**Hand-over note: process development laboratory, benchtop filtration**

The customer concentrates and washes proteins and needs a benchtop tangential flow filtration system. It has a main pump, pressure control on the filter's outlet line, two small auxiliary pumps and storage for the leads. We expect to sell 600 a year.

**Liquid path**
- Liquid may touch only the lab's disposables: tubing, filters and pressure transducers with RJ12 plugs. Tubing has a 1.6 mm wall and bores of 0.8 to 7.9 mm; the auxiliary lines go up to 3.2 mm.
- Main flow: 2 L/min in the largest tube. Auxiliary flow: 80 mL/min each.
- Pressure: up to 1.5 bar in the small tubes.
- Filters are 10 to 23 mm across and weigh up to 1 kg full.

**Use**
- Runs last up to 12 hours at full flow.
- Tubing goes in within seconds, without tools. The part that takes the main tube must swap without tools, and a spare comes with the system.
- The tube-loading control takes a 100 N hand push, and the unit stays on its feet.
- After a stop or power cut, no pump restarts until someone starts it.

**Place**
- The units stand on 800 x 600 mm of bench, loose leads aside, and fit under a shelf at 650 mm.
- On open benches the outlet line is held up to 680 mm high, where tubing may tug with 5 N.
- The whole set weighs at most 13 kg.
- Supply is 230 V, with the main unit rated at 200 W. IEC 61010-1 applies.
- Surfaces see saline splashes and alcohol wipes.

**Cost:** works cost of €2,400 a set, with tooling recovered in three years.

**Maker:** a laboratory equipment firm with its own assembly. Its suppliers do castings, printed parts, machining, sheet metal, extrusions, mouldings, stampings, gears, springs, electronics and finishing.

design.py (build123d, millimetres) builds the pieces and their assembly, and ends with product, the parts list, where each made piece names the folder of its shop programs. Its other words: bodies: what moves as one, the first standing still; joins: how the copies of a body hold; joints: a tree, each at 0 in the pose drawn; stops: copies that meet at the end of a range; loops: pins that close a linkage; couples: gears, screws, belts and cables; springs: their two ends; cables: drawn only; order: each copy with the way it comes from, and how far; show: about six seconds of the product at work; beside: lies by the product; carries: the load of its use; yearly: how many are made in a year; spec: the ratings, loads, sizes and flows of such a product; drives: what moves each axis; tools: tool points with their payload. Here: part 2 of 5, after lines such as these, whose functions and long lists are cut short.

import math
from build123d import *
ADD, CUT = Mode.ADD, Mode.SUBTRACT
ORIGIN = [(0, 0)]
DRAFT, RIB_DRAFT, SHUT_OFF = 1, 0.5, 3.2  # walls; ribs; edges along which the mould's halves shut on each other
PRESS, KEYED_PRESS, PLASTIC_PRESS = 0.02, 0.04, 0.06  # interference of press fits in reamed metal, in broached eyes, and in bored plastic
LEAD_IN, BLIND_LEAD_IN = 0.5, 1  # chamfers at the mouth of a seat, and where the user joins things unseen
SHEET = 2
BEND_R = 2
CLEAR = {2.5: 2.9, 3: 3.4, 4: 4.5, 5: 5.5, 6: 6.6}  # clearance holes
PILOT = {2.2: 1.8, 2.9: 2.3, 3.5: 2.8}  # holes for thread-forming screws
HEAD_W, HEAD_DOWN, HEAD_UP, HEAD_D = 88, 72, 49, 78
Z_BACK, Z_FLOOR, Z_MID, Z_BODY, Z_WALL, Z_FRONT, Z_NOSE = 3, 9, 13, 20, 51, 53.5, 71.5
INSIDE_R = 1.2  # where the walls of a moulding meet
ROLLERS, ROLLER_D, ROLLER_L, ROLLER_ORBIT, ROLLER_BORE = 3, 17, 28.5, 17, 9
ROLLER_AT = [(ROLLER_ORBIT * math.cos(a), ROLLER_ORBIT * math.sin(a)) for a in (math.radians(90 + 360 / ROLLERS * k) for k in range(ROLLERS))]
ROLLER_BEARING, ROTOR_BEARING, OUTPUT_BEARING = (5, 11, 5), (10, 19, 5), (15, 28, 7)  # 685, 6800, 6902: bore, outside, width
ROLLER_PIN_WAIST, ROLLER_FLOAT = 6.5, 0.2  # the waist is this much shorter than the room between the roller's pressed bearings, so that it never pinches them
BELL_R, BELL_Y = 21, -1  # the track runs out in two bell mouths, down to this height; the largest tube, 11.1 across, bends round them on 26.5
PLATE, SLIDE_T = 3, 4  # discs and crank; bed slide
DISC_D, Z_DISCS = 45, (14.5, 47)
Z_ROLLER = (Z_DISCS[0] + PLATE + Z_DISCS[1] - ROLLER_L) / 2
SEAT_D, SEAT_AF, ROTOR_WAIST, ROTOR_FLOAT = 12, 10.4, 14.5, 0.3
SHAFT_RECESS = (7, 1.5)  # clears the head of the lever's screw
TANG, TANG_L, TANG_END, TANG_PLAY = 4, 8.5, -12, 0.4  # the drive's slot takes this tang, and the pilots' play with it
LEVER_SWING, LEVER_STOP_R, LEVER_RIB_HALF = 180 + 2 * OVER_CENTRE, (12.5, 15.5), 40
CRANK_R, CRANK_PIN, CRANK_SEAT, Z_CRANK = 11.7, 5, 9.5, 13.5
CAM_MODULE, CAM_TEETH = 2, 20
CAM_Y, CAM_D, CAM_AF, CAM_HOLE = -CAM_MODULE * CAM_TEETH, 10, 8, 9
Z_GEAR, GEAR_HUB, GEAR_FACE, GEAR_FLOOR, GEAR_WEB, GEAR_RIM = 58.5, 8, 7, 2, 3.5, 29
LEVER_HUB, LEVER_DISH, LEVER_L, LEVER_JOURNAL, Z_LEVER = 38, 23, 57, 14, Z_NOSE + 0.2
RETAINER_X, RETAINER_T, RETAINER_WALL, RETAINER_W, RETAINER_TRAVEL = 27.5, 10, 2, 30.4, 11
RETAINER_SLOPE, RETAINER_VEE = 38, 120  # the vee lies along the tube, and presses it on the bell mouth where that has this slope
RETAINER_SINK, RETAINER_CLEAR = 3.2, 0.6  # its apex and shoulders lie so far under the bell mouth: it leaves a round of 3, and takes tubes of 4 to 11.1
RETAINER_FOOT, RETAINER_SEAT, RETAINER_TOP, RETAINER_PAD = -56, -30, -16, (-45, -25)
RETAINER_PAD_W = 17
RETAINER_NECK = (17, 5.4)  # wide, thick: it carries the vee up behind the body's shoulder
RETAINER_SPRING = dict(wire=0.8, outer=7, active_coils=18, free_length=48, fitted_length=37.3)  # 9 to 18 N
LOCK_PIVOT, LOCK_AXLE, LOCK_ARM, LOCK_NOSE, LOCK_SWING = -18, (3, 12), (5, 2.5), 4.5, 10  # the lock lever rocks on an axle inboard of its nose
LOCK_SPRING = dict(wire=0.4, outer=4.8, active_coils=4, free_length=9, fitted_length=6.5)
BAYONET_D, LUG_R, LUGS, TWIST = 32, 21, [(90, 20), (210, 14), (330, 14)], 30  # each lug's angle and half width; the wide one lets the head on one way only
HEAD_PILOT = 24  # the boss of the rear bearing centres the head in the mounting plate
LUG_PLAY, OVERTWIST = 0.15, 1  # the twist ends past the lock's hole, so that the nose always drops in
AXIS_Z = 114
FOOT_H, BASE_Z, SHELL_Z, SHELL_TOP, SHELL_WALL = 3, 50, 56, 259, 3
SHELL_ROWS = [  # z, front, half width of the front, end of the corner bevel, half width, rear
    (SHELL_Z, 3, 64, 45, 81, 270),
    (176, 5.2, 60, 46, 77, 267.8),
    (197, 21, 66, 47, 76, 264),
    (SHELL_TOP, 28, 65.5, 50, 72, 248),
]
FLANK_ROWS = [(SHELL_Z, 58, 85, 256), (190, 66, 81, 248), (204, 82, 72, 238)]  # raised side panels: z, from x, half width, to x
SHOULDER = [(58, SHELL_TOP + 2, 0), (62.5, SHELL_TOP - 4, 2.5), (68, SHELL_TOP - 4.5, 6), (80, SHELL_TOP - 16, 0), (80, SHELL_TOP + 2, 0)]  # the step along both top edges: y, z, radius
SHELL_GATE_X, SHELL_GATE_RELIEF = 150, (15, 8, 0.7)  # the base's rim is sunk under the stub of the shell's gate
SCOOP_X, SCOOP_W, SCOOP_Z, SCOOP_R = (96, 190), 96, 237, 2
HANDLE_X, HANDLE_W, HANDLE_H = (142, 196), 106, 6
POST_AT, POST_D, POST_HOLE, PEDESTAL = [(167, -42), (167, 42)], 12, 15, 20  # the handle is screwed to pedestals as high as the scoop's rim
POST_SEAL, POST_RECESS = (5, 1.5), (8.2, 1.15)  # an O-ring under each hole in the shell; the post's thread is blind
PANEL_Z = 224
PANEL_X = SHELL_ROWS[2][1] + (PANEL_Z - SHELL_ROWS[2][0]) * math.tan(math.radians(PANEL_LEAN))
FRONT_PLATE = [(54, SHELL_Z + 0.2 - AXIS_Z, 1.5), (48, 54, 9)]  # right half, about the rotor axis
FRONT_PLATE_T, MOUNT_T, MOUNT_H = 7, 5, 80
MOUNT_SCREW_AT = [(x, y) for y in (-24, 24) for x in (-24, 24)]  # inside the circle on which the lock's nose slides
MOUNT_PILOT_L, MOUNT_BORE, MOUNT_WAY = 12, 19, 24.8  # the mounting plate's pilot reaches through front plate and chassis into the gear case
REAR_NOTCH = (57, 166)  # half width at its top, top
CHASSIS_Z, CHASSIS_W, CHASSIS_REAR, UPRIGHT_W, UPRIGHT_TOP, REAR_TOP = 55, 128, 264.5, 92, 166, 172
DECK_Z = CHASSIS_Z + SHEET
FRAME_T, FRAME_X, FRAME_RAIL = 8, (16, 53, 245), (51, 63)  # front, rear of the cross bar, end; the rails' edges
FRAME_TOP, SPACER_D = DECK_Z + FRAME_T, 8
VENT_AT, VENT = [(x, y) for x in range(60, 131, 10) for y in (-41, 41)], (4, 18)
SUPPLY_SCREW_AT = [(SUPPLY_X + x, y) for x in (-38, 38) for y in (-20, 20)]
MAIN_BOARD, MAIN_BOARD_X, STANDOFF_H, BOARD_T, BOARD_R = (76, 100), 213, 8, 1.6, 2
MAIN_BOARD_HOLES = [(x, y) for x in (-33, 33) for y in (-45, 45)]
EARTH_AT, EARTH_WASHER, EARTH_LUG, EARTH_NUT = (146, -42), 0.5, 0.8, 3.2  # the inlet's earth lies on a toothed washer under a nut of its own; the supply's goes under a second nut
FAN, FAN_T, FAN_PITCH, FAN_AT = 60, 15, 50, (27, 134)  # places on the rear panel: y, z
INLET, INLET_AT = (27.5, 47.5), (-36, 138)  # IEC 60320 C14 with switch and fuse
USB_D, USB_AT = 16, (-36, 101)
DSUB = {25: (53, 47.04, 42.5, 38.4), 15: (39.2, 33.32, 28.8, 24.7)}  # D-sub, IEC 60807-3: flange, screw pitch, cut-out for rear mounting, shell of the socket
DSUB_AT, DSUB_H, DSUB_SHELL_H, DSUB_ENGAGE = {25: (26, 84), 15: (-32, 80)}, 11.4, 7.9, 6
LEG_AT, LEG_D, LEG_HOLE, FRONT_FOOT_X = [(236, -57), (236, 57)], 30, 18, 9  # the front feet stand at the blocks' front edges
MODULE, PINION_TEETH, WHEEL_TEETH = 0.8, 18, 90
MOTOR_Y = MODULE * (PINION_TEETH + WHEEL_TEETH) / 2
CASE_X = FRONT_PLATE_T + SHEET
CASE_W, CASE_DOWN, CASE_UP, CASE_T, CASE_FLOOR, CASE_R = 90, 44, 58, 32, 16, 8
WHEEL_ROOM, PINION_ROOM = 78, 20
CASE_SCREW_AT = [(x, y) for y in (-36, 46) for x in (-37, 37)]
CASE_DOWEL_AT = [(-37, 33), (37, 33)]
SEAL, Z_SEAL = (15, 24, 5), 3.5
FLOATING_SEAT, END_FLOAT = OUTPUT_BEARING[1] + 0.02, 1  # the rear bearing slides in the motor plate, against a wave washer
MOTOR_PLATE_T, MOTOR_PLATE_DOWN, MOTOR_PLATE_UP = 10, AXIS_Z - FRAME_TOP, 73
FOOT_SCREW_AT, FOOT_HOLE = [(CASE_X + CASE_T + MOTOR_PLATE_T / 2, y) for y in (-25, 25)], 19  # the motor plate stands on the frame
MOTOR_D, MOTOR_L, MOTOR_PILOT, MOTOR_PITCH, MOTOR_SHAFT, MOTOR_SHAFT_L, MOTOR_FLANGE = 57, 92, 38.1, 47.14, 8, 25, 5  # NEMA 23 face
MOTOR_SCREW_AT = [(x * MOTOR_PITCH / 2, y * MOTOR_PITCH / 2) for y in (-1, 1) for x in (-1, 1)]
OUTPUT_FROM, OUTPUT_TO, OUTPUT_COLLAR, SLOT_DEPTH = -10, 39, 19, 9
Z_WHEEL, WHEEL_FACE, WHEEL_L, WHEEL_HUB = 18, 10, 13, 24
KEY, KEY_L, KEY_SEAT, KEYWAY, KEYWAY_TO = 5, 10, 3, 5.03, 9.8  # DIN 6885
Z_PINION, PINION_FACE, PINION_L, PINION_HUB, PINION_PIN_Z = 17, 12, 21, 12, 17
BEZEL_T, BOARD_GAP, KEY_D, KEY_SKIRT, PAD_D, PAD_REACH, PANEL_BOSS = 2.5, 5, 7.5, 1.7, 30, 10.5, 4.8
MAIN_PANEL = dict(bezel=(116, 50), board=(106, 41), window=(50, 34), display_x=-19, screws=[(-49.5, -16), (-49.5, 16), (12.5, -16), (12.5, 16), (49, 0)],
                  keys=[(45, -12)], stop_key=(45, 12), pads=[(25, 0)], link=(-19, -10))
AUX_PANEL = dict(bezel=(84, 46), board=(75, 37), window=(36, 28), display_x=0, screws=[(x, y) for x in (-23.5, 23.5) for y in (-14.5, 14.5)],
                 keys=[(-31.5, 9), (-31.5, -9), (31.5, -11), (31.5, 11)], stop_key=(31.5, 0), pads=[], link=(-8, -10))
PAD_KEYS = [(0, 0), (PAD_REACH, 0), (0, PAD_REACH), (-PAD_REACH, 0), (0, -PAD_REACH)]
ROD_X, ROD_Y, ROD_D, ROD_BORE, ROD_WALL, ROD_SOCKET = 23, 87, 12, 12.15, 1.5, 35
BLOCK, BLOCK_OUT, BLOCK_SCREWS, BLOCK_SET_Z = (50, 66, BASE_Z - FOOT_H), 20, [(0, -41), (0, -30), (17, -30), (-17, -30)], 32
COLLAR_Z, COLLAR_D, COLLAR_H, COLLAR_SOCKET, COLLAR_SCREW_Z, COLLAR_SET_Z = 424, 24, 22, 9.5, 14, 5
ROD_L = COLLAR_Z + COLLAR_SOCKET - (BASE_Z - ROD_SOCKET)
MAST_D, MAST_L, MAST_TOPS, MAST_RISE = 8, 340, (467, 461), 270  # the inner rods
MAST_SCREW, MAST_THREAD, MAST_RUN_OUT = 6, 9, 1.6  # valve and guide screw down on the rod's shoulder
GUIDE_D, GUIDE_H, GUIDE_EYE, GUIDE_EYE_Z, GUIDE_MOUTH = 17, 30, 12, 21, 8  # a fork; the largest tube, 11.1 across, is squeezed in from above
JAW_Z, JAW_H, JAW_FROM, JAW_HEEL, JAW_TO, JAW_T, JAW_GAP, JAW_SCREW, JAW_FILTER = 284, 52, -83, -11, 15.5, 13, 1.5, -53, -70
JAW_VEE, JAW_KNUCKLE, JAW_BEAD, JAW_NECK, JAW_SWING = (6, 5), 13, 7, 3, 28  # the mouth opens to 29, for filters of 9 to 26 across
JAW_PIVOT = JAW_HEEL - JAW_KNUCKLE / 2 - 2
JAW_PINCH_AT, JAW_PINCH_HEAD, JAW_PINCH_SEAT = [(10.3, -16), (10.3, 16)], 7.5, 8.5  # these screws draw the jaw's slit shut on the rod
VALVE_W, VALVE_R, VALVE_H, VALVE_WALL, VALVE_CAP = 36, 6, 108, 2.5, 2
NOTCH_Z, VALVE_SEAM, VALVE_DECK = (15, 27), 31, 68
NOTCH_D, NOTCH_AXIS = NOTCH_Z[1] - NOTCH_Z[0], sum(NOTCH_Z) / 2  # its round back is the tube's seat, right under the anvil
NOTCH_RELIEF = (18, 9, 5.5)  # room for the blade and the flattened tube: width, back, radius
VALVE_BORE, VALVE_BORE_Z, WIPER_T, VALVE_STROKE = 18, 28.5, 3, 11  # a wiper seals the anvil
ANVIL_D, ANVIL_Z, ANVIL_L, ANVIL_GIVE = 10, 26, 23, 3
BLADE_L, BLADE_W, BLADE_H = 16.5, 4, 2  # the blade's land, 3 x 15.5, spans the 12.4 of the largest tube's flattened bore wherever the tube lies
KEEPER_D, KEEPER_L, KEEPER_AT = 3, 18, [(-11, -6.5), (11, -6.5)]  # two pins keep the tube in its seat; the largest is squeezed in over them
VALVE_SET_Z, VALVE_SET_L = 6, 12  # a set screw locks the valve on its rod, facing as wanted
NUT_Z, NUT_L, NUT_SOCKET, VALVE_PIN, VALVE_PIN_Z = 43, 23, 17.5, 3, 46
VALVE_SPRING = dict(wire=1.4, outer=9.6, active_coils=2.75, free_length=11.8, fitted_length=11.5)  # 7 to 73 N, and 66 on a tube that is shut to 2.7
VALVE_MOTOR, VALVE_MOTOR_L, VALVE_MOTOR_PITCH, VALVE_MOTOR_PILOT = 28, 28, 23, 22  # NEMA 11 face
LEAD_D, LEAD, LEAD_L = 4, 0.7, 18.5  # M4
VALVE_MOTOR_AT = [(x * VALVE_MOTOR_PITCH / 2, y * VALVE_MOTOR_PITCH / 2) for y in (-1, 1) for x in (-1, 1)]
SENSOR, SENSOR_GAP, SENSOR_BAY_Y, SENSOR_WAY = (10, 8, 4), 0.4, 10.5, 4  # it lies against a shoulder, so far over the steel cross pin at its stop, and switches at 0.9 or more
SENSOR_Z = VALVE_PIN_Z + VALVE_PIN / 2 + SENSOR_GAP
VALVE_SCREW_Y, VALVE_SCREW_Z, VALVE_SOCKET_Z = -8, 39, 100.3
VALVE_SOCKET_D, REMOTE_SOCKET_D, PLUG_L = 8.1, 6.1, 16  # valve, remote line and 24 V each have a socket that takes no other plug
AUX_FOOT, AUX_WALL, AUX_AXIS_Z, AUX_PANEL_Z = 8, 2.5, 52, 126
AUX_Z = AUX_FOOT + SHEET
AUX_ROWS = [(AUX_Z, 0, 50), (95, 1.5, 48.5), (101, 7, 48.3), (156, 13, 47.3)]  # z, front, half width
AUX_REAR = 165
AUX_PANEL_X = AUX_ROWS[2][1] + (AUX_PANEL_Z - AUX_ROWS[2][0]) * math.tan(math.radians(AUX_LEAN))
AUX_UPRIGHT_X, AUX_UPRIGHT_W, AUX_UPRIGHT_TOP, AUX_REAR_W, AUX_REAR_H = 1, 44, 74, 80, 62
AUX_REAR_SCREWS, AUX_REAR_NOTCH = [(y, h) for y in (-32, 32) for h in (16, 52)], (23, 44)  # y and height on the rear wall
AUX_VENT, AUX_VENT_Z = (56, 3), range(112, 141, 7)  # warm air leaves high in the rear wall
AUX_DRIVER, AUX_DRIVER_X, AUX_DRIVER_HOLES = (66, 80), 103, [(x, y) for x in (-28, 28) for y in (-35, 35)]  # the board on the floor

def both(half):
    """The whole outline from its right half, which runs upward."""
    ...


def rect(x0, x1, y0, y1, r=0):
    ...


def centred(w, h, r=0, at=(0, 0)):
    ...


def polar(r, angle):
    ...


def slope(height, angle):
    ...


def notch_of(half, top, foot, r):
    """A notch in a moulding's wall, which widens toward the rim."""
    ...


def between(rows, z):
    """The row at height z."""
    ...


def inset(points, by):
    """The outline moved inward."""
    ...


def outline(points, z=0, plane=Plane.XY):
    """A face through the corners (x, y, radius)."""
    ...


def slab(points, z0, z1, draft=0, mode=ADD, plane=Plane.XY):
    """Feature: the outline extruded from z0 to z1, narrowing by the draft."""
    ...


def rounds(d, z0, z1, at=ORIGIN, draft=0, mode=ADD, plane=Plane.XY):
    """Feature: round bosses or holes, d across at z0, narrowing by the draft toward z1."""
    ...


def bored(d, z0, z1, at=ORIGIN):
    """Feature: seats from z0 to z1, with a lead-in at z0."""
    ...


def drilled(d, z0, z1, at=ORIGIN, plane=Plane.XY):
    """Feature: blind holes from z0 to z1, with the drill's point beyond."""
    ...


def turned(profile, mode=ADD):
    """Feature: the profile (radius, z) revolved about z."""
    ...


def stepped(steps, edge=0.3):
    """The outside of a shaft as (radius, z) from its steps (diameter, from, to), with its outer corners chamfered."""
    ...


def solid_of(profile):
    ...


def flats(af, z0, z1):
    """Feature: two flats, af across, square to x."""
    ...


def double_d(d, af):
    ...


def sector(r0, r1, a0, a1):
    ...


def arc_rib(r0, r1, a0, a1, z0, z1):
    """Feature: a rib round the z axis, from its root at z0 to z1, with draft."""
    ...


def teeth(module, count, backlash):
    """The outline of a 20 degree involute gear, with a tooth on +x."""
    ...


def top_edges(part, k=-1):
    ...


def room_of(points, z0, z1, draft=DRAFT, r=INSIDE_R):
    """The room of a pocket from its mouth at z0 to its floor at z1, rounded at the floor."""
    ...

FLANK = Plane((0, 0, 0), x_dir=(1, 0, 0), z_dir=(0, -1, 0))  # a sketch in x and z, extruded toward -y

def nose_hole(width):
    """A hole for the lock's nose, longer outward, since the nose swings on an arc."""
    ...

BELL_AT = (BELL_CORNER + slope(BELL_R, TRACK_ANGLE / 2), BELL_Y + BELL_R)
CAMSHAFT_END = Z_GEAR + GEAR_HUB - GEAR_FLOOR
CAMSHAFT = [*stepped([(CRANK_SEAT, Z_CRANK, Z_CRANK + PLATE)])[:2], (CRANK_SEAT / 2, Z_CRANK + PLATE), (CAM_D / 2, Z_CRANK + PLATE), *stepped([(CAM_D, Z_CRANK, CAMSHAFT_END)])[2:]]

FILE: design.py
def make_camshaft():
    with BuildPart() as p:
        turned(solid_of(CAMSHAFT))
        flats(CAM_AF, Z_CRANK, Z_CRANK + PLATE)
        flats(CAM_AF, Z_GEAR - 0.1, CAMSHAFT_END)
        drilled(3, CAMSHAFT_END, CAMSHAFT_END - CAM_HOLE)
    return p.part


def make_lever_gear():
    low = (GEAR_HUB - GEAR_FACE) / 2
    with BuildPart() as p:
        extrude(Pos(0, 0, low) * teeth(CAM_MODULE, CAM_TEETH, 0.25), GEAR_FACE, dir=(0, 0, 1))
        for face, web in ((0, (GEAR_HUB - GEAR_WEB) / 2), (GEAR_HUB, (GEAR_HUB + GEAR_WEB) / 2)):
            rounds(GEAR_RIM, face, web, draft=DRAFT, mode=CUT)
            rounds(CAM_D + 7, web, face, draft=DRAFT)
        extrude(Pos(0, 0, GEAR_FLOOR) * double_d(CAM_D + 0.1, CAM_AF + 0.1), GEAR_HUB, dir=(0, 0, 1), mode=CUT)
        rounds(CLEAR[3], 0, GEAR_FLOOR, mode=CUT)
    return p.part


def make_lever():
    top, shoulder = HEAD_D, Z_GEAR + GEAR_HUB + 0.1
    r = LEVER_HUB / 2
    shape = [(7, -LEVER_L, 6), (9.5, -25, 14), (r, -9, r - 3), (r, r, r), (-r, r, r), (-r, -9, r - 3), (-9.5, -25, 14), (-7, -LEVER_L, 6)]
    with BuildPart() as p:
        slab(shape, Z_LEVER, top, 3)
        fillet(top_edges(p), 2.5)
        slab(inset(shape, 2.4), Z_LEVER, top - 2.4, 3, CUT)
        slab(rect(-0.8, 0.8, 1.5 - LEVER_L, -5), top - 2.4, Z_LEVER + 0.5, RIB_DRAFT)
        arc_rib(*LEVER_STOP_R, -90 - LEVER_RIB_HALF, LEVER_RIB_HALF - 90, top - 2.4, Z_LEVER + 0.3)
        rounds(LEVER_JOURNAL + 0.25, top - 2.4, shoulder, draft=RIB_DRAFT)
        extrude(Pos(0, 0, shoulder) * double_d(CAM_D, CAM_AF), Z_GEAR + GEAR_FLOOR - shoulder, dir=(0, 0, 1))
        rounds(LEVER_DISH, top, top - 0.7, draft=30, mode=CUT)
        rounds(9.4, top, shoulder + 4, draft=DRAFT, mode=CUT)
        rounds(PILOT[2.9], Z_GEAR, shoulder + 2.5, mode=CUT)
    return p.part


ROTOR_SHAFT = stepped([(ROTOR_BEARING[0], TANG_END, Z_FLOOR), (SEAT_D, Z_FLOOR, Z_DISCS[0] + PLATE), (ROTOR_WAIST, Z_DISCS[0] + PLATE, Z_DISCS[1]),
                       (SEAT_D, Z_DISCS[1], Z_WALL), (ROTOR_BEARING[0], Z_WALL, Z_WALL + ROTOR_BEARING[2])])


def make_rotor_shaft():
    with BuildPart() as p:
        turned(solid_of(ROTOR_SHAFT))
        flats(TANG, TANG_END, TANG_END + TANG_L)
        for side in (-1, 1):
            slab([(side * (TANG / 2 + x), TANG_END + z) for x, z in ((-BLIND_LEAD_IN, 0), (0, 0), (0, BLIND_LEAD_IN))], -SEAT_D, SEAT_D, mode=CUT, plane=FLANK)
        flats(SEAT_AF, Z_FLOOR, Z_DISCS[0] + PLATE)
        flats(SEAT_AF, Z_DISCS[1], Z_WALL)
        rounds(SHAFT_RECESS[0], ROTOR_SHAFT[-1][1], ROTOR_SHAFT[-1][1] - SHAFT_RECESS[1], mode=CUT)
    return p.part


def disc_eye():
    return double_d(SEAT_D - KEYED_PRESS, SEAT_AF - KEYED_PRESS)


def make_rotor_disc():
    eye = disc_eye()
    with BuildPart() as p:
        with BuildSketch():
            Circle(DISC_D / 2)
            add(eye, mode=CUT)
            with Locations(*ROLLER_AT):
                Circle((ROLLER_BEARING[0] - PRESS) / 2, mode=CUT)
        extrude(amount=PLATE)
    return p.part


ROLLER = stepped([(ROLLER_D, 0, ROLLER_L)], 0.5)


def make_roller():
    _, outside, width = ROLLER_BEARING
    with BuildPart() as p:
        turned(solid_of(ROLLER))
        rounds(ROLLER_BORE, 0, ROLLER_L, mode=CUT)
        for end, way in ((0, 1), (ROLLER_L, -1)):
            bored(outside - PRESS / 2, end, end + way * width)
    return p.part


PIN_L, PIN_JOURNAL = Z_DISCS[1] + PLATE - Z_DISCS[0], Z_ROLLER + ROLLER_BEARING[2] + ROLLER_FLOAT / 2 - Z_DISCS[0]
ROLLER_PIN = stepped([(ROLLER_BEARING[0], 0, PIN_JOURNAL), (ROLLER_PIN_WAIST, PIN_JOURNAL, PIN_L - PIN_JOURNAL), (ROLLER_BEARING[0], PIN_L - PIN_JOURNAL, PIN_L)], 0.2)


def make_roller_pin():
    with BuildPart() as p:
        turned(solid_of(ROLLER_PIN))
    return p.part


RETAINER_CUP, SPRING_WAY = RETAINER_T - RETAINER_WALL, RETAINER_SPRING["outer"] + 0.7


def over_retainer(sink=0):
    """The room over the retainer's top, or over its roof, which lies deeper: a vee between two shoulders, along the bell mouth's tangent."""
    grip = Vector(*BELL_AT) + Vector(*polar(BELL_R, -90 - RETAINER_SLOPE))
    tangent = Plane((0, grip.Y, grip.X - RETAINER_X), x_dir=(1, 0, 0), z_dir=(0, *polar(1, 90 + RETAINER_SLOPE)))
    half, mouth = RETAINER_NECK[0] / 2, slope(RETAINER_SINK - RETAINER_CLEAR, RETAINER_VEE / 2)
    shape = [(0, -RETAINER_SINK, 1), *both([(mouth, -RETAINER_CLEAR, 3), (half - 1.5, -RETAINER_CLEAR, 3), (half + 2, -RETAINER_CLEAR - 2.5, 0), (half + 2, 20, 0)])]
    with BuildPart() as p:
        slab(inset(shape, -sink), -30, 15, plane=tangent)
    return p.part


def spring_way():
    """The spring's channel, open at the foot; its seat stays square."""
    lean = slope(RETAINER_CUP / 2, SHUT_OFF)
    with BuildPart() as p:
        loft([outline(rect(-SPRING_WAY / 2 - out, SPRING_WAY / 2 + out, RETAINER_FOOT - 1 - out, RETAINER_SEAT - slope(z, RIB_DRAFT), 1), z) for z, out in ((0, lean), (RETAINER_CUP, -lean))], ruled=True)
        fillet(top_edges(p), 0.5)
    return p.part


def make_retainer():
    """z points out of the head's side."""
    wall, inside, (neck, thick) = RETAINER_WALL, RETAINER_W / 2 - RETAINER_WALL, RETAINER_NECK
    with BuildPart() as hollow:
        add(room_of(rect(wall - neck / 2, neck / 2 - wall, RETAINER_TOP, 12, INSIDE_R + 0.2), 0, thick - wall))
        add(over_retainer(wall), mode=CUT)
    with BuildPart() as p:
        slab(rect(-neck / 2, neck / 2, RETAINER_TOP - 1, 12), 0, thick, RIB_DRAFT)
        add(over_retainer(), mode=CUT)
        slab(rect(-RETAINER_W / 2, RETAINER_W / 2, RETAINER_FOOT, RETAINER_TOP, 2), 0, RETAINER_T, RIB_DRAFT)
        slab(rect(-RETAINER_PAD_W / 2, RETAINER_PAD_W / 2, *RETAINER_PAD, 4), RETAINER_T, RETAINER_T + 2.2)  # finger pad
        for k in (-1, 0, 1):
            slab(centred(13, 2, 0.9, (0, sum(RETAINER_PAD) / 2 + 5.5 * k)), RETAINER_T + 2.2, RETAINER_T + 3.2)
        add(hollow.part, mode=CUT)
        for x0, x1, y0, y1 in ((SPRING_WAY / 2 + wall, inside, RETAINER_FOOT + wall, RETAINER_SEAT), (-inside, -SPRING_WAY / 2 - wall, RETAINER_FOOT + wall, RETAINER_SEAT),
                               (-inside, inside, RETAINER_SEAT + wall, RETAINER_TOP - wall)):
            add(room_of(rect(x0, x1, y0, y1, INSIDE_R + 0.3), 0, RETAINER_CUP), mode=CUT)
        add(spring_way(), mode=CUT)
    return p.part


def coil(wire, outer, fitted_length, **_):
    with BuildPart() as p:
        rounds(outer, 0, fitted_length)
        rounds(outer - 2 * wire, 0, fitted_length, mode=CUT)
    return p.part


def make_retainer_spring():
    return coil(**RETAINER_SPRING)


def make_lock_spring():
    return coil(**LOCK_SPRING)


# ---------------------------------------------------------------- drive


def shell_plan(z, front, face, bevel, half, rear):
    return [(rear, -half, 14), (rear, half, 14), (bevel, half, 20), (front, face, 10), (front, -face, 10), (bevel, -half, 20)]


def panel_window(panel, x, z):
    """The opening behind a bezel; a side core forms it."""
    w, h = panel["board"]
    with BuildPart() as p:
        slab(centred(w + 2.4, h + 3, 2, (0, z)), x + 8, x - 90, -DRAFT, plane=Plane.YZ)
    return p.part


def shell_notches():
    """Openings for the front plate and the rear panel, open toward the base."""
    (foot, _, _), (half, top, r) = FRONT_PLATE
    with BuildPart() as p:
        slab(both([(foot + 0.4, SHELL_Z - 1, 0), (half + 0.3, AXIS_Z + top + 0.3, r + 0.3)]), -90, 12, plane=Plane.YZ)
        slab(notch_of(*REAR_NOTCH, SHELL_Z - 1, 6), CHASSIS_REAR - 3, 360, plane=Plane.YZ)
    return p.part


def scoop(grow):
    """The hollow under the handle, less the two pedestals."""
    x0, x1 = SCOOP_X
    with BuildPart() as p:
        loft([outline(rect(x0 + 26 - grow, x1 + grow - 1, 3 - SCOOP_W / 2 - grow, SCOOP_W / 2 - 3 + grow, 6 + grow), SCOOP_Z - grow),
              outline(rect(x0 - grow * 2.4, x1 + grow, -SCOOP_W / 2 - grow, SCOOP_W / 2 + grow, 12 + grow), SHELL_TOP + 0.5 - grow)], ruled=True)
        fillet(top_edges(p, 0), SCOOP_R + grow)
        for x, y in POST_AT:
            slab(centred(PEDESTAL - 2 * grow, 2 * (PEDESTAL - grow), PEDESTAL / 2 - grow - 1, (x, y + math.copysign(PEDESTAL / 2, y))), SHELL_TOP + 1, SCOOP_Z - grow - 1, -2 * DRAFT, CUT)
    return p.part


def shoulders(grow):
    with BuildPart() as p:
        slab(inset(SHOULDER, -grow), 0, CHASSIS_REAR, plane=Plane.YZ)
        mirror(about=Plane.XZ)
    return p.part


def make_drive_shell():
    w = SHELL_WALL
    inner = [(z, front + w, face - 0.7 * w, bevel + 1, half - w, rear - w) for z, front, face, bevel, half, rear in (*SHELL_ROWS[:3], between(SHELL_ROWS, SHELL_TOP - w))]
    inner[1:3] = [(z - 1, *rest) for z, *rest in inner[1:3]]
    with BuildPart() as room:
        loft([outline([(x, y, r - w) for x, y, r in shell_plan(*row)], row[0]) for row in inner], ruled=True)
        fillet(top_edges(room), 5)
        loft([outline(rect(x0 + w, x1 - w, w - half, half - w, 14 - w), z - (z > SHELL_Z) * 1.5) for z, x0, half, x1 in FLANK_ROWS], ruled=True)
        add(scoop(w), mode=CUT)
        fillet(room.faces().sort_by(Axis.Z)[-1].inner_wires()[0].edges(), w / 2)
        add(shoulders(w), mode=CUT)
    with BuildPart() as p:
        loft([outline(shell_plan(*row), row[0]) for row in SHELL_ROWS], ruled=True)
        fillet(top_edges(p), 8)
        loft([outline(rect(x0, x1, -half, half, 14), z) for z, x0, half, x1 in FLANK_ROWS], ruled=True)
        add(scoop(0), mode=CUT)
        add(shoulders(0), mode=CUT)
        add(room.part, mode=CUT)
        add(shell_notches(), mode=CUT)
        add(panel_window(MAIN_PANEL, PANEL_X, PANEL_Z), mode=CUT)
        rounds(CLEAR[4], SHELL_TOP - w, SHELL_TOP, POST_AT, mode=CUT)
    return p.part


HANDLE_SEAT = SHELL_TOP + 2.5


def make_handle():
    shape, top = rect(*HANDLE_X, -HANDLE_W / 2, HANDLE_W / 2, 10), SHELL_TOP + HANDLE_H
    with BuildPart() as p:
        slab(shape, SHELL_TOP, top, 8)
        fillet(top_edges(p), 2.5)
        slab(inset(shape, 3), SHELL_TOP, top - 3, 8, CUT)
        for x in (153, 182):
            slab(centred(1.8, HANDLE_W - 5, at=(x, 0)), top - 3, SHELL_TOP + 0.1, DRAFT)
        rounds(14, top - 3, SHELL_TOP, POST_AT, DRAFT)
        rounds(9.6, top, HANDLE_SEAT, POST_AT, DRAFT, CUT)
        rounds(CLEAR[4], SHELL_TOP, HANDLE_SEAT, POST_AT, mode=CUT)
    return p.part


POST_L = SHELL_TOP - SHELL_WALL - DECK_Z


def make_post():
    with BuildPart() as p:
        turned(solid_of(stepped([(POST_D, 0, POST_L)])))
        drilled(4, 0, POST_HOLE)
        drilled(4, POST_L, POST_L - POST_HOLE)
        rounds(POST_RECESS[0], POST_L, POST_L - POST_RECESS[1], mode=CUT)
    return p.part


STAND_SCREW_AT = [*((ROD_X + x, side * (ROD_Y + y)) for side in (-1, 1) for x, y in BLOCK_SCREWS[:3]), *LEG_AT]


def gate_relief():
    length, across, depth = SHELL_GATE_RELIEF
    with BuildPart() as p:
        slab(centred(length, across, at=(SHELL_GATE_X, FLANK_ROWS[0][2])), SHELL_Z, SHELL_Z - depth, 30)
    return p.part


def make_drive_base():
    _, front, face, bevel, half, rear = SHELL_ROWS[0]
    _, x0, flank, _ = FLANK_ROWS[0]
    side = [(front - 0.5, -face - 0.5, 10), (bevel - 1, -half - 0.5, 20), (x0 + 6, -flank - 0.5, 20), (rear + 0.5, -flank - 0.5, 18)]
    shape = [*side, *((x, -y, r) for x, y, r in reversed(side))]
    floor = BASE_Z + 2.5
    with BuildPart() as p:
        slab(shape, SHELL_Z, BASE_Z, 3)
        slab(inset(shape, 2.8), SHELL_Z, floor, 3, CUT)
        for x in (105, 185, 215):  # ribs, whose ends locate the shell
            slab(centred(1.6, 2 * flank - 4, at=(x, 0)), floor, CHASSIS_Z - 0.2, DRAFT)
        for x in (85, 225):
            for way in (-1, 1):
                slab(centred(1.8, 7, at=(x, way * (flank - SHELL_WALL - 3.9))), floor, SHELL_Z + 4, DRAFT)
        add(gate_relief(), mode=CUT)
        rounds(SPACER_D + 4, floor, CHASSIS_Z, STAND_SCREW_AT, DRAFT)
        rounds(SPACER_D + 0.4, CHASSIS_Z, BASE_Z, STAND_SCREW_AT, DRAFT, CUT)
        rounds(10.5, BASE_Z, floor, FOOT_SCREW_AT, mode=CUT)  # gearbox and supply are unscrewed through these holes
        rounds(7, BASE_Z, floor, SUPPLY_SCREW_AT, mode=CUT)
        for at in VENT_AT:
            slab(centred(*VENT, 1.9, at), BASE_Z, floor, mode=CUT)
    return p.part


def bent_strip(profile, width, r):
    """Feature: sheet along the path of outer corners (x, z), which runs anticlockwise round the inside of the bends."""
    outer = [(*profile[0], 0), *((*q, r + SHEET) for q in profile[1:-1]), (*profile[-1], 0)]
    inner = inset(outer, SHEET)
    for k, other in ((0, 1), (-1, -2)):
        way = (Vector(*profile[other]) - Vector(*profile[k])).normalized() * (1 if k == 0 else -1)
        inner[k] = (profile[k][0] - way.Y * SHEET, profile[k][1] + way.X * SHEET, 0)
    slab(outer + inner[::-1], -width / 2, width / 2, plane=FLANK)


FAN_SCREW_AT = [(FAN_AT[0] + y * FAN_PITCH / 2, FAN_AT[1] + z * FAN_PITCH / 2) for z in (-1, 1) for y in (-1, 1)]
DSUB_SCREW_AT = [(y + side * DSUB[pins][1] / 2, z) for pins, (y, z) in DSUB_AT.items() for side in (-1, 1)]
STANDOFF_AT = [(MAIN_BOARD_X + x, y) for x, y in MAIN_BOARD_HOLES]


def dee(w, h, r, at=(0, 0)):
    """A D-sub's outline, w by h over all, with sides at 10 degrees."""
    wide = w / 2 + slope(r, 50) - r
    return [(at[0] + x, at[1] + y, r) for x, y in both([(wide - slope(h, 10), -h / 2), (wide, h / 2)])]


def make_chassis():
    front = CASE_X - SHEET
    with BuildPart() as p:
        bent_strip([(front, UPRIGHT_TOP), (front, CHASSIS_Z), (CHASSIS_REAR, CHASSIS_Z), (CHASSIS_REAR, REAR_TOP)], CHASSIS_W, BEND_R)
        for side in (-1, 1):  # the motor bracket is narrower than the floor
            slab([(0, side * UPRIGHT_W / 2), (13, side * UPRIGHT_W / 2), (17, side * (CHASSIS_W / 2 + 1)), (0, side * (CHASSIS_W / 2 + 1))], CHASSIS_Z, REAR_TOP, mode=CUT)
        fillet([e for e in p.edges().filter_by(Axis.X) if e.center().Z > UPRIGHT_TOP - 1], 5)
        with BuildSketch(Plane.XY.offset(CHASSIS_Z)):
            for d, places in ((CLEAR[5], STAND_SCREW_AT + FOOT_SCREW_AT), (CLEAR[4], POST_AT), (CLEAR[3], SUPPLY_SCREW_AT), (4.2, STANDOFF_AT), (4, [EARTH_AT])):
                with Locations(*places):
                    Circle(d / 2)
            with Locations(*VENT_AT):
                SlotOverall(VENT[1], VENT[0], 90)
        extrude(amount=SHEET, mode=CUT)
        with BuildSketch(Plane.YZ.offset(front)):
            with Locations(*((x, AXIS_Z + y) for x, y in CASE_SCREW_AT + MOUNT_SCREW_AT)):
                Circle(CLEAR[4] / 2)
            with Locations((0, AXIS_Z)):
                Circle(MOUNT_WAY / 2)
        extrude(amount=SHEET, mode=CUT)
        with BuildSketch(Plane.YZ.offset(CHASSIS_REAR)):
            with Locations(FAN_AT):  # fan grille
                for k in range(-3, 4):
                    with Locations((0, 7 * k)):
                        SlotOverall(2 * math.sqrt(27**2 - (7 * k) ** 2), 4)
            with Locations(*FAN_SCREW_AT):
                Circle(CLEAR[5] / 2)
            with Locations(INLET_AT):
                RectangleRounded(INLET[0] + 0.2, INLET[1] + 0.2, 1)
            with Locations(USB_AT):
                Circle(USB_D / 2 + 0.1)
            for pins, at in DSUB_AT.items():
                add(outline(dee(DSUB[pins][2], DSUB_H, 3.3, at)))
            with Locations(*DSUB_SCREW_AT):
                Circle(1.6)
        extrude(amount=-SHEET, mode=CUT)
    return p.part


def make_frame():
    """It lies on the chassis floor, and ties rod blocks, gearbox and rear legs together."""
    (front, bar, end), (inner, outer) = FRAME_X, FRAME_RAIL
    side = [(front, -outer, 4), (end, -outer, 4), (end, -inner, 4), (bar, -inner, 3)]
    with BuildPart() as p:
        slab([*side, *((x, -y, r) for x, y, r in reversed(side))], 0, FRAME_T)
        rounds(CLEAR[5], 0, FRAME_T, STAND_SCREW_AT + FOOT_SCREW_AT, mode=CUT)
    return p.part


def make_front_plate():
    """Origin on the rotor axis, on the bracket; z to the front."""
    shape, face = both(FRONT_PLATE), FRONT_PLATE_T - 2.5
    with BuildPart() as p:
        slab(shape, 0, FRONT_PLATE_T, DRAFT)
        fillet(top_edges(p), 1.2)
        slab(inset(shape, 2.2), 0, face, DRAFT, CUT)
        rounds(9, face, 0, MOUNT_SCREW_AT, DRAFT)
        rounds(MOUNT_WAY + 4, face, 0, draft=DRAFT)
        rounds(CLEAR[4] + 0.3, 0, FRONT_PLATE_T, MOUNT_SCREW_AT, DRAFT, CUT)
        rounds(MOUNT_WAY, 0, FRONT_PLATE_T, draft=DRAFT, mode=CUT)
    return p.part


MOUNT_SEAT, MOUNT_FLOOR, MOUNT_TOP = 1.7, MOUNT_T - 2.5, MOUNT_T + Z_BACK + 3


def lug_windows():
    """Under each lug the mould's core reaches through the plate."""
    lug = MOUNT_T + Z_BACK + LUG_PLAY
    with BuildPart() as p:
        for a, half in LUGS:
            loft([Pos(0, 0, z) * sector(BAYONET_D / 2 - 0.2 - grow, LUG_R + 0.1 + grow, a - half - 0.3 - 3 * grow, a + half + 0.3 + 3 * grow)
                  for z, grow in ((0, slope(lug, SHUT_OFF)), (lug, 0))], ruled=True)
    return p.part

def make_mounting_plate():
    """Its pilot sits in the gear case's bore, and the head's in its own: together they leave the two shafts 0.15 apart at most."""
    shape = centred(HEAD_W, MOUNT_H, 9)
    with BuildPart() as p:
        slab(shape, 0, MOUNT_T, DRAFT)
        slab(inset(shape, 2.2), 0, MOUNT_FLOOR, DRAFT, CUT)
        rounds(12, MOUNT_FLOOR, 0, MOUNT_SCREW_AT, DRAFT)
        rounds(BAYONET_D, 0, MOUNT_TOP, draft=RIB_DRAFT)
        for a, half in LUGS:
            extrude(Pos(0, 0, MOUNT_TOP) * sector(BAYONET_D / 2 - 1, LUG_R, a - half, a + half), LUG_PLAY - 3, dir=(0, 0, 1))
        chamfer(top_edges(p), BLIND_LEAD_IN)
        add(lug_windows(), mode=CUT)
        rounds(SEAL[1] + 0.1, 0, -MOUNT_PILOT_L, draft=RIB_DRAFT)
        chamfer(top_edges(p, 0), LEAD_IN)
        rounds(MOUNT_BORE, -MOUNT_PILOT_L, MOUNT_FLOOR, draft=RIB_DRAFT, mode=CUT)
        rounds(HEAD_PILOT + 0.15, MOUNT_TOP, MOUNT_FLOOR, draft=RIB_DRAFT, mode=CUT)
        rounds(HEAD_PILOT + 2 * BLIND_LEAD_IN, MOUNT_TOP, MOUNT_TOP - BLIND_LEAD_IN, draft=45, mode=CUT)
        rounds(8.6, MOUNT_T, MOUNT_SEAT, MOUNT_SCREW_AT, DRAFT, CUT)
        rounds(CLEAR[4], 0, MOUNT_SEAT, MOUNT_SCREW_AT, mode=CUT)
        extrude(nose_hole(LOCK_NOSE + 0.5), MOUNT_T, dir=(0, 0, 1), mode=CUT)
    return p.part


CASE_OUTLINE = rect(-CASE_W / 2, CASE_W / 2, -CASE_DOWN, CASE_UP, CASE_R)
MOTOR_PLATE_OUTLINE = rect(-CASE_W / 2, CASE_W / 2, -MOTOR_PLATE_DOWN, MOTOR_PLATE_UP, CASE_R)
TAP_M4, DOWEL_DEPTH = 13.5, 9  # drilled depths


def gear_room():
    with BuildSketch() as s:
        Circle(WHEEL_ROOM / 2)
        with Locations((0, MOTOR_Y)):
            Circle(PINION_ROOM / 2)
        fillet([v for v in s.vertices() if v.Y > WHEEL_ROOM / 4 and abs(v.X) > 1 and v.Y < MOTOR_Y - 1], 3)
    return s.sketch


def make_gear_case():
    _, outside, width = OUTPUT_BEARING
    with BuildPart() as p:
        slab(CASE_OUTLINE, 0, CASE_T)
        extrude(Pos(0, 0, CASE_FLOOR) * gear_room(), CASE_T, dir=(0, 0, 1), mode=CUT)
        bored(outside - PRESS / 2, CASE_FLOOR, CASE_FLOOR - width)
        bored(SEAL[1], 0, CASE_FLOOR)
        drilled(4, 0, TAP_M4, CASE_SCREW_AT + MOUNT_SCREW_AT)
        drilled(4, CASE_T, CASE_T - TAP_M4, CASE_SCREW_AT)
        drilled(4 - PRESS, CASE_T, CASE_T - DOWEL_DEPTH, CASE_DOWEL_AT)
    return p.part


def make_motor_plate():
    with BuildPart() as p:
        slab(MOTOR_PLATE_OUTLINE, 0, MOTOR_PLATE_T)
        bored(FLOATING_SEAT, 0, OUTPUT_BEARING[2] + END_FLOAT)
        rounds(PINION_ROOM, 0, MOTOR_PLATE_T, [(0, MOTOR_Y)], mode=CUT)
        bored(MOTOR_PILOT + 0.05, MOTOR_PLATE_T, MOTOR_PLATE_T - 2, [(0, MOTOR_Y)])
        rounds(4, 0, MOTOR_PLATE_T, [(x, MOTOR_Y + y) for x, y in MOTOR_SCREW_AT], mode=CUT)
        rounds(CLEAR[4], 0, MOTOR_PLATE_T, CASE_SCREW_AT, mode=CUT)
        bored(4.03, 0, MOTOR_PLATE_T, CASE_DOWEL_AT)
        drilled(5, MOTOR_PLATE_DOWN, MOTOR_PLATE_DOWN - FOOT_HOLE, [(y, MOTOR_PLATE_T / 2) for _, y in FOOT_SCREW_AT], FLANK)
    return p.part


OUTPUT_SHAFT = stepped([(OUTPUT_BEARING[0], OUTPUT_FROM, CASE_FLOOR), (OUTPUT_COLLAR, CASE_FLOOR, Z_WHEEL), (OUTPUT_BEARING[0], Z_WHEEL, OUTPUT_TO)], 0.5)
Z_KEY = Z_WHEEL + WHEEL_L / 2 + 0.5


def make_output_shaft():
    with BuildPart() as p:
        turned(solid_of(OUTPUT_SHAFT))
        half = (TANG + TANG_PLAY) / 2
        slab(both([(half + BLIND_LEAD_IN, OUTPUT_FROM), (half, OUTPUT_FROM + BLIND_LEAD_IN), (half, OUTPUT_FROM + SLOT_DEPTH)]), -OUTPUT_COLLAR, OUTPUT_COLLAR, mode=CUT, plane=FLANK)
        with BuildSketch(Plane.YZ.offset(OUTPUT_BEARING[0] / 2 - KEY_SEAT)):
            with Locations((0, Z_KEY)):
                SlotOverall(KEY_L, KEY, 90)
        extrude(amount=KEY, mode=CUT)
    return p.part


BACKLASH = 0.06
WHEEL_BLANK = [(MODULE * (WHEEL_TEETH / 2 + 1), 0), (MODULE * (WHEEL_TEETH / 2 + 1), WHEEL_FACE), (WHEEL_HUB / 2, WHEEL_FACE), (WHEEL_HUB / 2, WHEEL_L)]
PINION_BLANK = [(MODULE * (PINION_TEETH / 2 + 1), 0), (MODULE * (PINION_TEETH / 2 + 1), PINION_FACE), (PINION_HUB / 2, PINION_FACE), (PINION_HUB / 2, PINION_L)]


def make_gear_wheel():
    with BuildPart() as p:
        extrude(teeth(MODULE, WHEEL_TEETH, BACKLASH), WHEEL_FACE, dir=(0, 0, 1))
        rounds(WHEEL_HUB, WHEEL_FACE, WHEEL_L)
        bored(OUTPUT_BEARING[0] + 0.02, 0, WHEEL_L)
        slab(rect(0, KEYWAY_TO, -KEYWAY / 2, KEYWAY / 2), 0, WHEEL_L, mode=CUT)
    return p.part


def make_pinion():
    with BuildPart() as p:
        extrude(teeth(MODULE, PINION_TEETH, BACKLASH), PINION_FACE, dir=(0, 0, 1))
        rounds(PINION_HUB, PINION_FACE, PINION_L)
        bored(MOTOR_SHAFT + 0.02, PINION_L, 0)
        rounds(2 - PRESS, -PINION_HUB, PINION_HUB, [(0, PINION_PIN_Z)], mode=CUT, plane=Plane.YZ)
    return p.part


def bezel(panel):
    w, h = panel["window"]
    with BuildPart() as p:
        slab(centred(*panel["bezel"], 4), 0, BEZEL_T, 3)
        fillet(top_edges(p), 1)
        rounds(PANEL_BOSS, 0, -BOARD_GAP, panel["screws"], DRAFT)
        rounds(PILOT[2.2] + 0.05, -BOARD_GAP, 0.7, panel["screws"], RIB_DRAFT, CUT)
        slab(centred(w, h, 1, (panel["display_x"], 0)), 0, BEZEL_T, mode=CUT)
        rounds(KEY_D + 0.4, 0, BEZEL_T, [*panel["keys"], panel["stop_key"]], mode=CUT)
        for at in panel["pads"]:
            rounds(PAD_D + 0.4, 0, BEZEL_T, [at], mode=CUT)
    return p.part


def make_bezel():
    return bezel(MAIN_PANEL)


def make_aux_bezel():
    return bezel(AUX_PANEL)


KEY_TOP, KEY_ROOF, SWITCH_TOP = BOARD_GAP + BEZEL_T + 1.2, 3.8, 2.8


def rubber_key(d, plungers, groove=()):
    """A key that stands on the board by its skirt, with a plunger over each switch."""
    skirt = (d + KEY_SKIRT) / 2
    with BuildPart() as p:
        turned([(skirt - 0.8, 0), (skirt, 0), (skirt - 0.1, BOARD_GAP), (d / 2, BOARD_GAP), (d / 2 - 0.1, KEY_TOP, 1), *groove, (0, KEY_TOP), (0, KEY_ROOF), (skirt - 1, KEY_ROOF)])
        rounds(4.8, KEY_ROOF, SWITCH_TOP, plungers, 20)
    return p.part


def make_key():
    return rubber_key(KEY_D, ORIGIN)


def make_arrow_pad():
    """Four arrows in a ring, which a thin web joins to the key in its middle. An ear on the nearest screw boss keeps it from turning"""
    reach = MAIN_PANEL["screws"][-1][0] - MAIN_PANEL["pads"][0][0]
    pad = rubber_key(PAD_D, PAD_KEYS, [(6.4, KEY_TOP, 1), (6.2, KEY_ROOF + 1), (4.7, KEY_ROOF + 1), (4.5, KEY_TOP, 1)])
    with BuildPart() as p:
        add(pad)
        slab([(reach + 3.8, -3.8, 3.5), (reach + 3.8, 3.8, 3.5), (PAD_D / 2 + 0.1, 3.8), (PAD_D / 2 + 0.1, -3.8)], 0, 1)
        rounds(PANEL_BOSS, 0, 1, [(reach, 0)], mode=CUT)
    return p.part


def bare_board(size, holes, d):
    with BuildPart() as p:
        slab(centred(*size, BOARD_R), 0, BOARD_T)
        rounds(d, 0, BOARD_T, holes, mode=CUT)
    return p.part


def make_main_board():
    return bare_board(MAIN_BOARD, MAIN_BOARD_HOLES, 3.2)


def make_panel_board():
    return bare_board(MAIN_PANEL["board"], MAIN_PANEL["screws"], 2.4)


def make_aux_board():
    return bare_board(AUX_PANEL["board"], AUX_PANEL["screws"], 2.4)


def make_aux_driver_board():
    return bare_board(AUX_DRIVER, AUX_DRIVER_HOLES, 3.2)


LEG_H = BASE_Z - FOOT_H
LEG = stepped([(LEG_D, 0, LEG_H)], 1)


def make_rear_leg():
    with BuildPart() as p:
        turned(solid_of(LEG))
        drilled(5, LEG_H, LEG_H - LEG_HOLE)
    return p.part


# ---------------------------------------------------------------- stand

BLOCK_OUTLINE = rect(-BLOCK[0] / 2, BLOCK[0] / 2, BLOCK_OUT - BLOCK[1], BLOCK_OUT, 4)
BLOCK_HOLE = 15


def make_rod_block():
    """Origin under the rod; the drive stands on its -y end. One tapped hole is spare, so that it fits either side."""
    top = BLOCK[2]
    with BuildPart() as p:
        slab(BLOCK_OUTLINE, 0, top)
        chamfer(top_edges(p), 1)
        bored(ROD_BORE, top, top - ROD_SOCKET)
        drilled(5, top, top - BLOCK_HOLE, BLOCK_SCREWS)
        rounds(6, -BLOCK_OUT, 0, [(0, BLOCK_SET_Z)], mode=CUT, plane=FLANK)
    return p.part


def make_rod_tube():
    with BuildPart() as p:
        rounds(ROD_D, 0, ROD_L)
        rounds(ROD_D - 2 * ROD_WALL, 0, ROD_L, mode=CUT)
    return p.part


COLLAR = stepped([(COLLAR_D, 0, COLLAR_H)], 1.5)


def make_collar():
    with BuildPart() as p:
        turned(solid_of(COLLAR))
        bored(ROD_BORE, 0, COLLAR_SOCKET)
        rounds(4, 0, -COLLAR_D, [(0, COLLAR_SET_Z)], mode=CUT, plane=Plane.YZ)
        bored(MAST_D + 0.2, COLLAR_H, 0)
        rounds(6, 0, COLLAR_D, [(0, COLLAR_SCREW_Z)], mode=CUT, plane=Plane.YZ)
    return p.part


INNER_ROD = stepped([(MAST_D, MAST_THREAD - MAST_L, 0), (MAST_SCREW, 0, MAST_THREAD)])


def make_inner_rod():
    """Origin on the shoulder under its M6 thread."""
    with BuildPart() as p:
        turned(solid_of(INNER_ROD))
    return p.part


GUIDE = [(GUIDE_D / 2 - 0.5, 0), (GUIDE_D / 2, 0.5), (GUIDE_D / 2, GUIDE_H, 3)]
MAST_HOLE, MAST_RELIEF = 12.2, (MAST_SCREW + 0.4, MAST_RUN_OUT + 0.4)


def mast_socket():
    """Feature: the thread for an inner rod, relieved for its run-out."""
    drilled(MAST_SCREW, 0, MAST_HOLE)
    rounds(MAST_RELIEF[0], 0, MAST_RELIEF[1], mode=CUT)


def make_tube_guide():
    with BuildPart() as p:
        turned(solid_of(GUIDE))
        mast_socket()
        rounds(GUIDE_EYE, -GUIDE_D, GUIDE_D, [(0, GUIDE_EYE_Z)], mode=CUT, plane=Plane.YZ)
        slab(centred(2 * GUIDE_D, GUIDE_MOUTH), GUIDE_EYE_Z, GUIDE_H, mode=CUT)
    return p.part


# Both jaws are extruded. They hinge beside the rod, bead in socket, and the hand screw draws the vees in their tips onto the filter.
JAW_FACE = [(JAW_FROM, JAW_T - 4), (JAW_FROM, 0), (JAW_FROM + 3, 0), (JAW_FROM + 5, JAW_GAP), (JAW_FILTER - JAW_VEE[0], JAW_GAP), (JAW_FILTER, JAW_VEE[1]), (JAW_FILTER + JAW_VEE[0], JAW_GAP)]
FIXED_JAW = [(JAW_FROM + 4, JAW_T), *JAW_FACE, (JAW_PIVOT, JAW_GAP), (JAW_PIVOT, 0), (JAW_HEEL, 0), (JAW_HEEL, -JAW_T), (JAW_TO - 1, -JAW_T), (JAW_TO, 1 - JAW_T), (JAW_TO, JAW_T - 1), (JAW_TO - 1, JAW_T)]
LOOSE_JAW = [(JAW_FROM + 4, -JAW_T), (JAW_PIVOT + JAW_NECK / 2, -JAW_T), (JAW_PIVOT + JAW_NECK / 2, -JAW_KNUCKLE / 2 - 0.5), (JAW_PIVOT - JAW_KNUCKLE / 2 - 1, -JAW_KNUCKLE / 2 - 0.5, 3),
             (JAW_PIVOT - JAW_KNUCKLE / 2 - 1, -JAW_GAP), *((x, -y) for x, y in reversed(JAW_FACE))]
JAW_BORE, JAW_SLIT = ROD_D + 0.1, 2
JAW_SLOT = (JAW_PIVOT + (JAW_SCREW - CLEAR[6] / 2 - JAW_PIVOT) / math.cos(math.radians(JAW_SWING)) - slope(JAW_T, JAW_SWING), JAW_SCREW + CLEAR[6] / 2)


def fixed_jaw_section():
    side, reach = JAW_NECK / 2, JAW_KNUCKLE / 2 + 0.5
    open_edge = [tuple(Vector(side, y).rotate(Axis.Z, JAW_SWING))[:2] for y in (-reach, 0)]
    with BuildSketch() as s:
        add(outline(FIXED_JAW))
        with Locations((JAW_PIVOT, 0)):
            Circle(JAW_KNUCKLE / 2)
            Circle(JAW_BEAD / 2 + 0.2, mode=CUT)
            add(outline([(-side - 0.5, 0), (-side - 0.5, -reach), (side, -reach), *open_edge]), mode=CUT)
    return s.sketch


def loose_jaw_section():
    with BuildSketch() as s:
        add(outline(LOOSE_JAW))
        with Locations((JAW_PIVOT, 0)):
            Circle(JAW_BEAD / 2)
            Rectangle(JAW_NECK, JAW_T - 2, align=(Align.CENTER, Align.MAX))
    return s.sketch


def make_fixed_jaw():
    """Origin on the rod, which its slit collar grips."""
    with BuildPart() as p:
        extrude(fixed_jaw_section(), JAW_H / 2, both=True)
        rounds(JAW_BORE, -JAW_H / 2, JAW_H / 2, mode=CUT)
        slab(rect(0, JAW_TO, -JAW_SLIT / 2, JAW_SLIT / 2), -JAW_H / 2, JAW_H / 2, mode=CUT)
        rounds(6, -JAW_T, 0, [(JAW_SCREW, 0)], mode=CUT, plane=FLANK)
        for d, start in ((4, -JAW_T), (CLEAR[4], 0), (JAW_PINCH_HEAD, JAW_PINCH_SEAT)):
            rounds(d, start, JAW_T, JAW_PINCH_AT, mode=CUT, plane=FLANK)
    return p.part


def make_loose_jaw():
    """Its tip meets the fixed jaw when the clamp is empty."""
    with BuildPart() as p:
        extrude(loose_jaw_section(), JAW_H / 2, both=True)
        with BuildSketch(FLANK), Locations((sum(JAW_SLOT) / 2, 0)):
            SlotOverall(JAW_SLOT[1] - JAW_SLOT[0], CLEAR[6])
        extrude(amount=JAW_T, mode=CUT)
    return p.part


# ---------------------------------------------------------------- back-pressure valve

VALVE_OUTLINE = centred(VALVE_W, VALVE_W, VALVE_R)
SLEEVE_BORE = inset(VALVE_OUTLINE, VALVE_WALL)
VALVE_SPIGOT = inset(SLEEVE_BORE, 0.15)
SENSOR_POCKET = rect(-SENSOR[0] / 2 - 0.1, SENSOR[0] / 2 + 0.1, VALVE_SEAM + 1, SENSOR_Z + SENSOR[1], 1.8)
SENSOR_LEAD = rect(-SENSOR_WAY / 2, SENSOR_WAY / 2, SENSOR_Z + SENSOR[1] / 2, VALVE_DECK + 4, 1.9)
RELIEF = centred(NOTCH_RELIEF[0], NOTCH_D, NOTCH_RELIEF[2], (0, NOTCH_AXIS))
VALVE_SLOT = (VALVE_PIN_Z - VALVE_STROKE, VALVE_PIN_Z)
SLEEVE_TOP, MOTOR_HOLE, SIDE_HOLE = VALVE_H - VALVE_CAP, 9.5, 7.5


def make_valve_body():
    with BuildPart() as p:
        slab(VALVE_OUTLINE, 0, VALVE_SEAM)
        slab(VALVE_SPIGOT, VALVE_SEAM, VALVE_DECK)
        slab(rect(-VALVE_W, VALVE_W, -VALVE_W, 0), *NOTCH_Z, mode=CUT)
        rounds(NOTCH_D, -VALVE_W, VALVE_W, [(0, NOTCH_AXIS)], mode=CUT, plane=Plane.YZ)
        slab(RELIEF, VALVE_W, -NOTCH_RELIEF[1], mode=CUT, plane=FLANK)
        bored(VALVE_BORE, VALVE_DECK - 2, VALVE_BORE_Z)
        drilled(BLADE_L + 0.5, VALVE_BORE_Z, NOTCH_AXIS)
        rounds(KEEPER_D - PRESS, 0, NOTCH_Z[0], KEEPER_AT, mode=CUT)
        bored(VALVE_MOTOR_PILOT + 0.1, VALVE_DECK, VALVE_DECK - 2)
        drilled(2.5, VALVE_DECK, VALVE_DECK - MOTOR_HOLE, VALVE_MOTOR_AT)
        mast_socket()
        rounds(4, -VALVE_W, 0, [(0, VALVE_SET_Z)], mode=CUT, plane=Plane.YZ)
        # The bay of the home sensor with the way of its lead, and the slot of the cross pin
        for shape in (SENSOR_POCKET, SENSOR_LEAD):
            slab(shape, -VALVE_W, -SENSOR_BAY_Y, mode=CUT, plane=FLANK)
        with BuildSketch(FLANK):
            with Locations((0, sum(VALVE_SLOT) / 2)):
                SlotCenterToCenter(VALVE_STROKE, VALVE_PIN + 0.2, 90)
        extrude(amount=-VALVE_W, mode=CUT)
        for side in (-1, 1):
            drilled(3, side * (VALVE_W / 2 - VALVE_WALL), side * (VALVE_W / 2 - VALVE_WALL - SIDE_HOLE), [(VALVE_SCREW_Y, VALVE_SCREW_Z)], Plane.YZ)
    return p.part


def make_valve_sleeve():
    with BuildPart() as p:
        slab(VALVE_OUTLINE, VALVE_SEAM, SLEEVE_TOP)
        slab(SLEEVE_BORE, VALVE_SEAM, SLEEVE_TOP, mode=CUT)
        for side in (-1, 1):
            with Locations(Plane((side * VALVE_W / 2, VALVE_SCREW_Y, VALVE_SCREW_Z), z_dir=(side, 0, 0))):
                CounterSinkHole(CLEAR[3] / 2, 3.4, VALVE_WALL + 1, 90)
        rounds(VALVE_SOCKET_D, -VALVE_W, 0, [(0, VALVE_SOCKET_Z)], mode=CUT, plane=FLANK)
    return p.part


def make_valve_cap():
    plug = VALVE_SPIGOT
    with BuildPart() as p:
        slab(VALVE_OUTLINE, 0, VALVE_CAP)
        chamfer(top_edges(p), 0.8)
        slab(plug, 0, -1.5)
        slab(inset(plug, 1.5), -1.5, 0, mode=CUT)
    return p.part


VALVE_NUT = stepped([(VALVE_BORE - 0.15, 0, NUT_L)], 0.5)
ANVIL = [(BLADE_L / 2, 0), (BLADE_L / 2, BLADE_H), (ANVIL_D / 2, BLADE_H), (ANVIL_D / 2, ANVIL_L - 0.4), (ANVIL_D / 2 - 0.4, ANVIL_L)]


def make_valve_nut():
    with BuildPart() as p:
        turned(solid_of(VALVE_NUT))
        bored(ANVIL_D + 0.2, 0, NUT_SOCKET)
        rounds(LEAD_D, 0, NUT_L, mode=CUT)
        rounds(VALVE_PIN - 0.03, -VALVE_BORE, VALVE_BORE, [(0, VALVE_PIN_Z - NUT_Z)], mode=CUT, plane=FLANK)
    return p.part


ANVIL_SLOT = (VALVE_PIN_Z - ANVIL_Z - ANVIL_GIVE, VALVE_PIN_Z - ANVIL_Z - 0.1)


def make_anvil():
    with BuildPart() as p:
        turned(solid_of(ANVIL))
        flats(BLADE_W, 0, BLADE_H)
        chamfer(top_edges(p, 0), 0.5)  # it must not cut the tube
        with BuildSketch(FLANK):
            with Locations((0, sum(ANVIL_SLOT) / 2)):
                SlotCenterToCenter(ANVIL_SLOT[1] - ANVIL_SLOT[0], VALVE_PIN + 0.2, 90)
        extrude(amount=ANVIL_D, both=True, mode=CUT)
    return p.part


def make_valve_spring():
    return coil(**VALVE_SPRING)


# ---------------------------------------------------------------- auxiliary pump

# Its rear wall leans by the draft; this frame lies on the wall's inside, y up the wall, z outward.
AUX_REAR_WALL = Plane((AUX_REAR - AUX_WALL + slope(SHEET, DRAFT), 0, AUX_FOOT), x_dir=(0, 1, 0), z_dir=(*polar(1, DRAFT)[:1], 0, polar(1, DRAFT)[1]))


def aux_plan(z, front, half, wall=0):
    return outline(rect(front + wall, AUX_REAR - slope(z - AUX_Z, DRAFT) - wall, wall - half, half - wall, 6 - wall), z)


def aux_notches():
    with BuildPart() as p:
        slab(notch_of(AUX_UPRIGHT_W / 2 + 1, AUX_UPRIGHT_TOP + 1.5, AUX_Z - 1, 3), -90, 8, plane=Plane.YZ)
        slab(notch_of(AUX_REAR_NOTCH[0], AUX_FOOT + AUX_REAR_NOTCH[1], AUX_Z - 1, 4), AUX_REAR - 8, 260, plane=Plane.YZ)
    return p.part


def aux_rear_openings():
    """Screw holes and vents; a side core forms them."""
    with BuildPart() as p:
        rounds(CLEAR[3] + 0.2, 0, 60, AUX_REAR_SCREWS, plane=AUX_REAR_WALL)
        for z in AUX_VENT_Z:
            slab(centred(*AUX_VENT, 1.4, (0, z)), AUX_REAR - 6, AUX_REAR + 60, -DRAFT, plane=Plane.YZ)
    return p.part


def make_aux_shell():
    top = AUX_ROWS[-1][0]
    inner = [AUX_ROWS[0], *((z - 1, *rest) for z, *rest in AUX_ROWS[1:3]), between(AUX_ROWS, top - AUX_WALL)]
    with BuildPart() as room:
        loft([aux_plan(*row, AUX_WALL) for row in inner], ruled=True)
        fillet(top_edges(room), 2.5)
    with BuildPart() as p:
        loft([aux_plan(*row) for row in AUX_ROWS], ruled=True)
        fillet(top_edges(p), 5)
        add(room.part, mode=CUT)
        add(aux_notches(), mode=CUT)
        add(panel_window(AUX_PANEL, AUX_PANEL_X, AUX_PANEL_Z), mode=CUT)
        add(aux_rear_openings(), mode=CUT)
    return p.part


AUX_STANDOFF_AT = [(AUX_DRIVER_X + x, y) for x, y in AUX_DRIVER_HOLES]
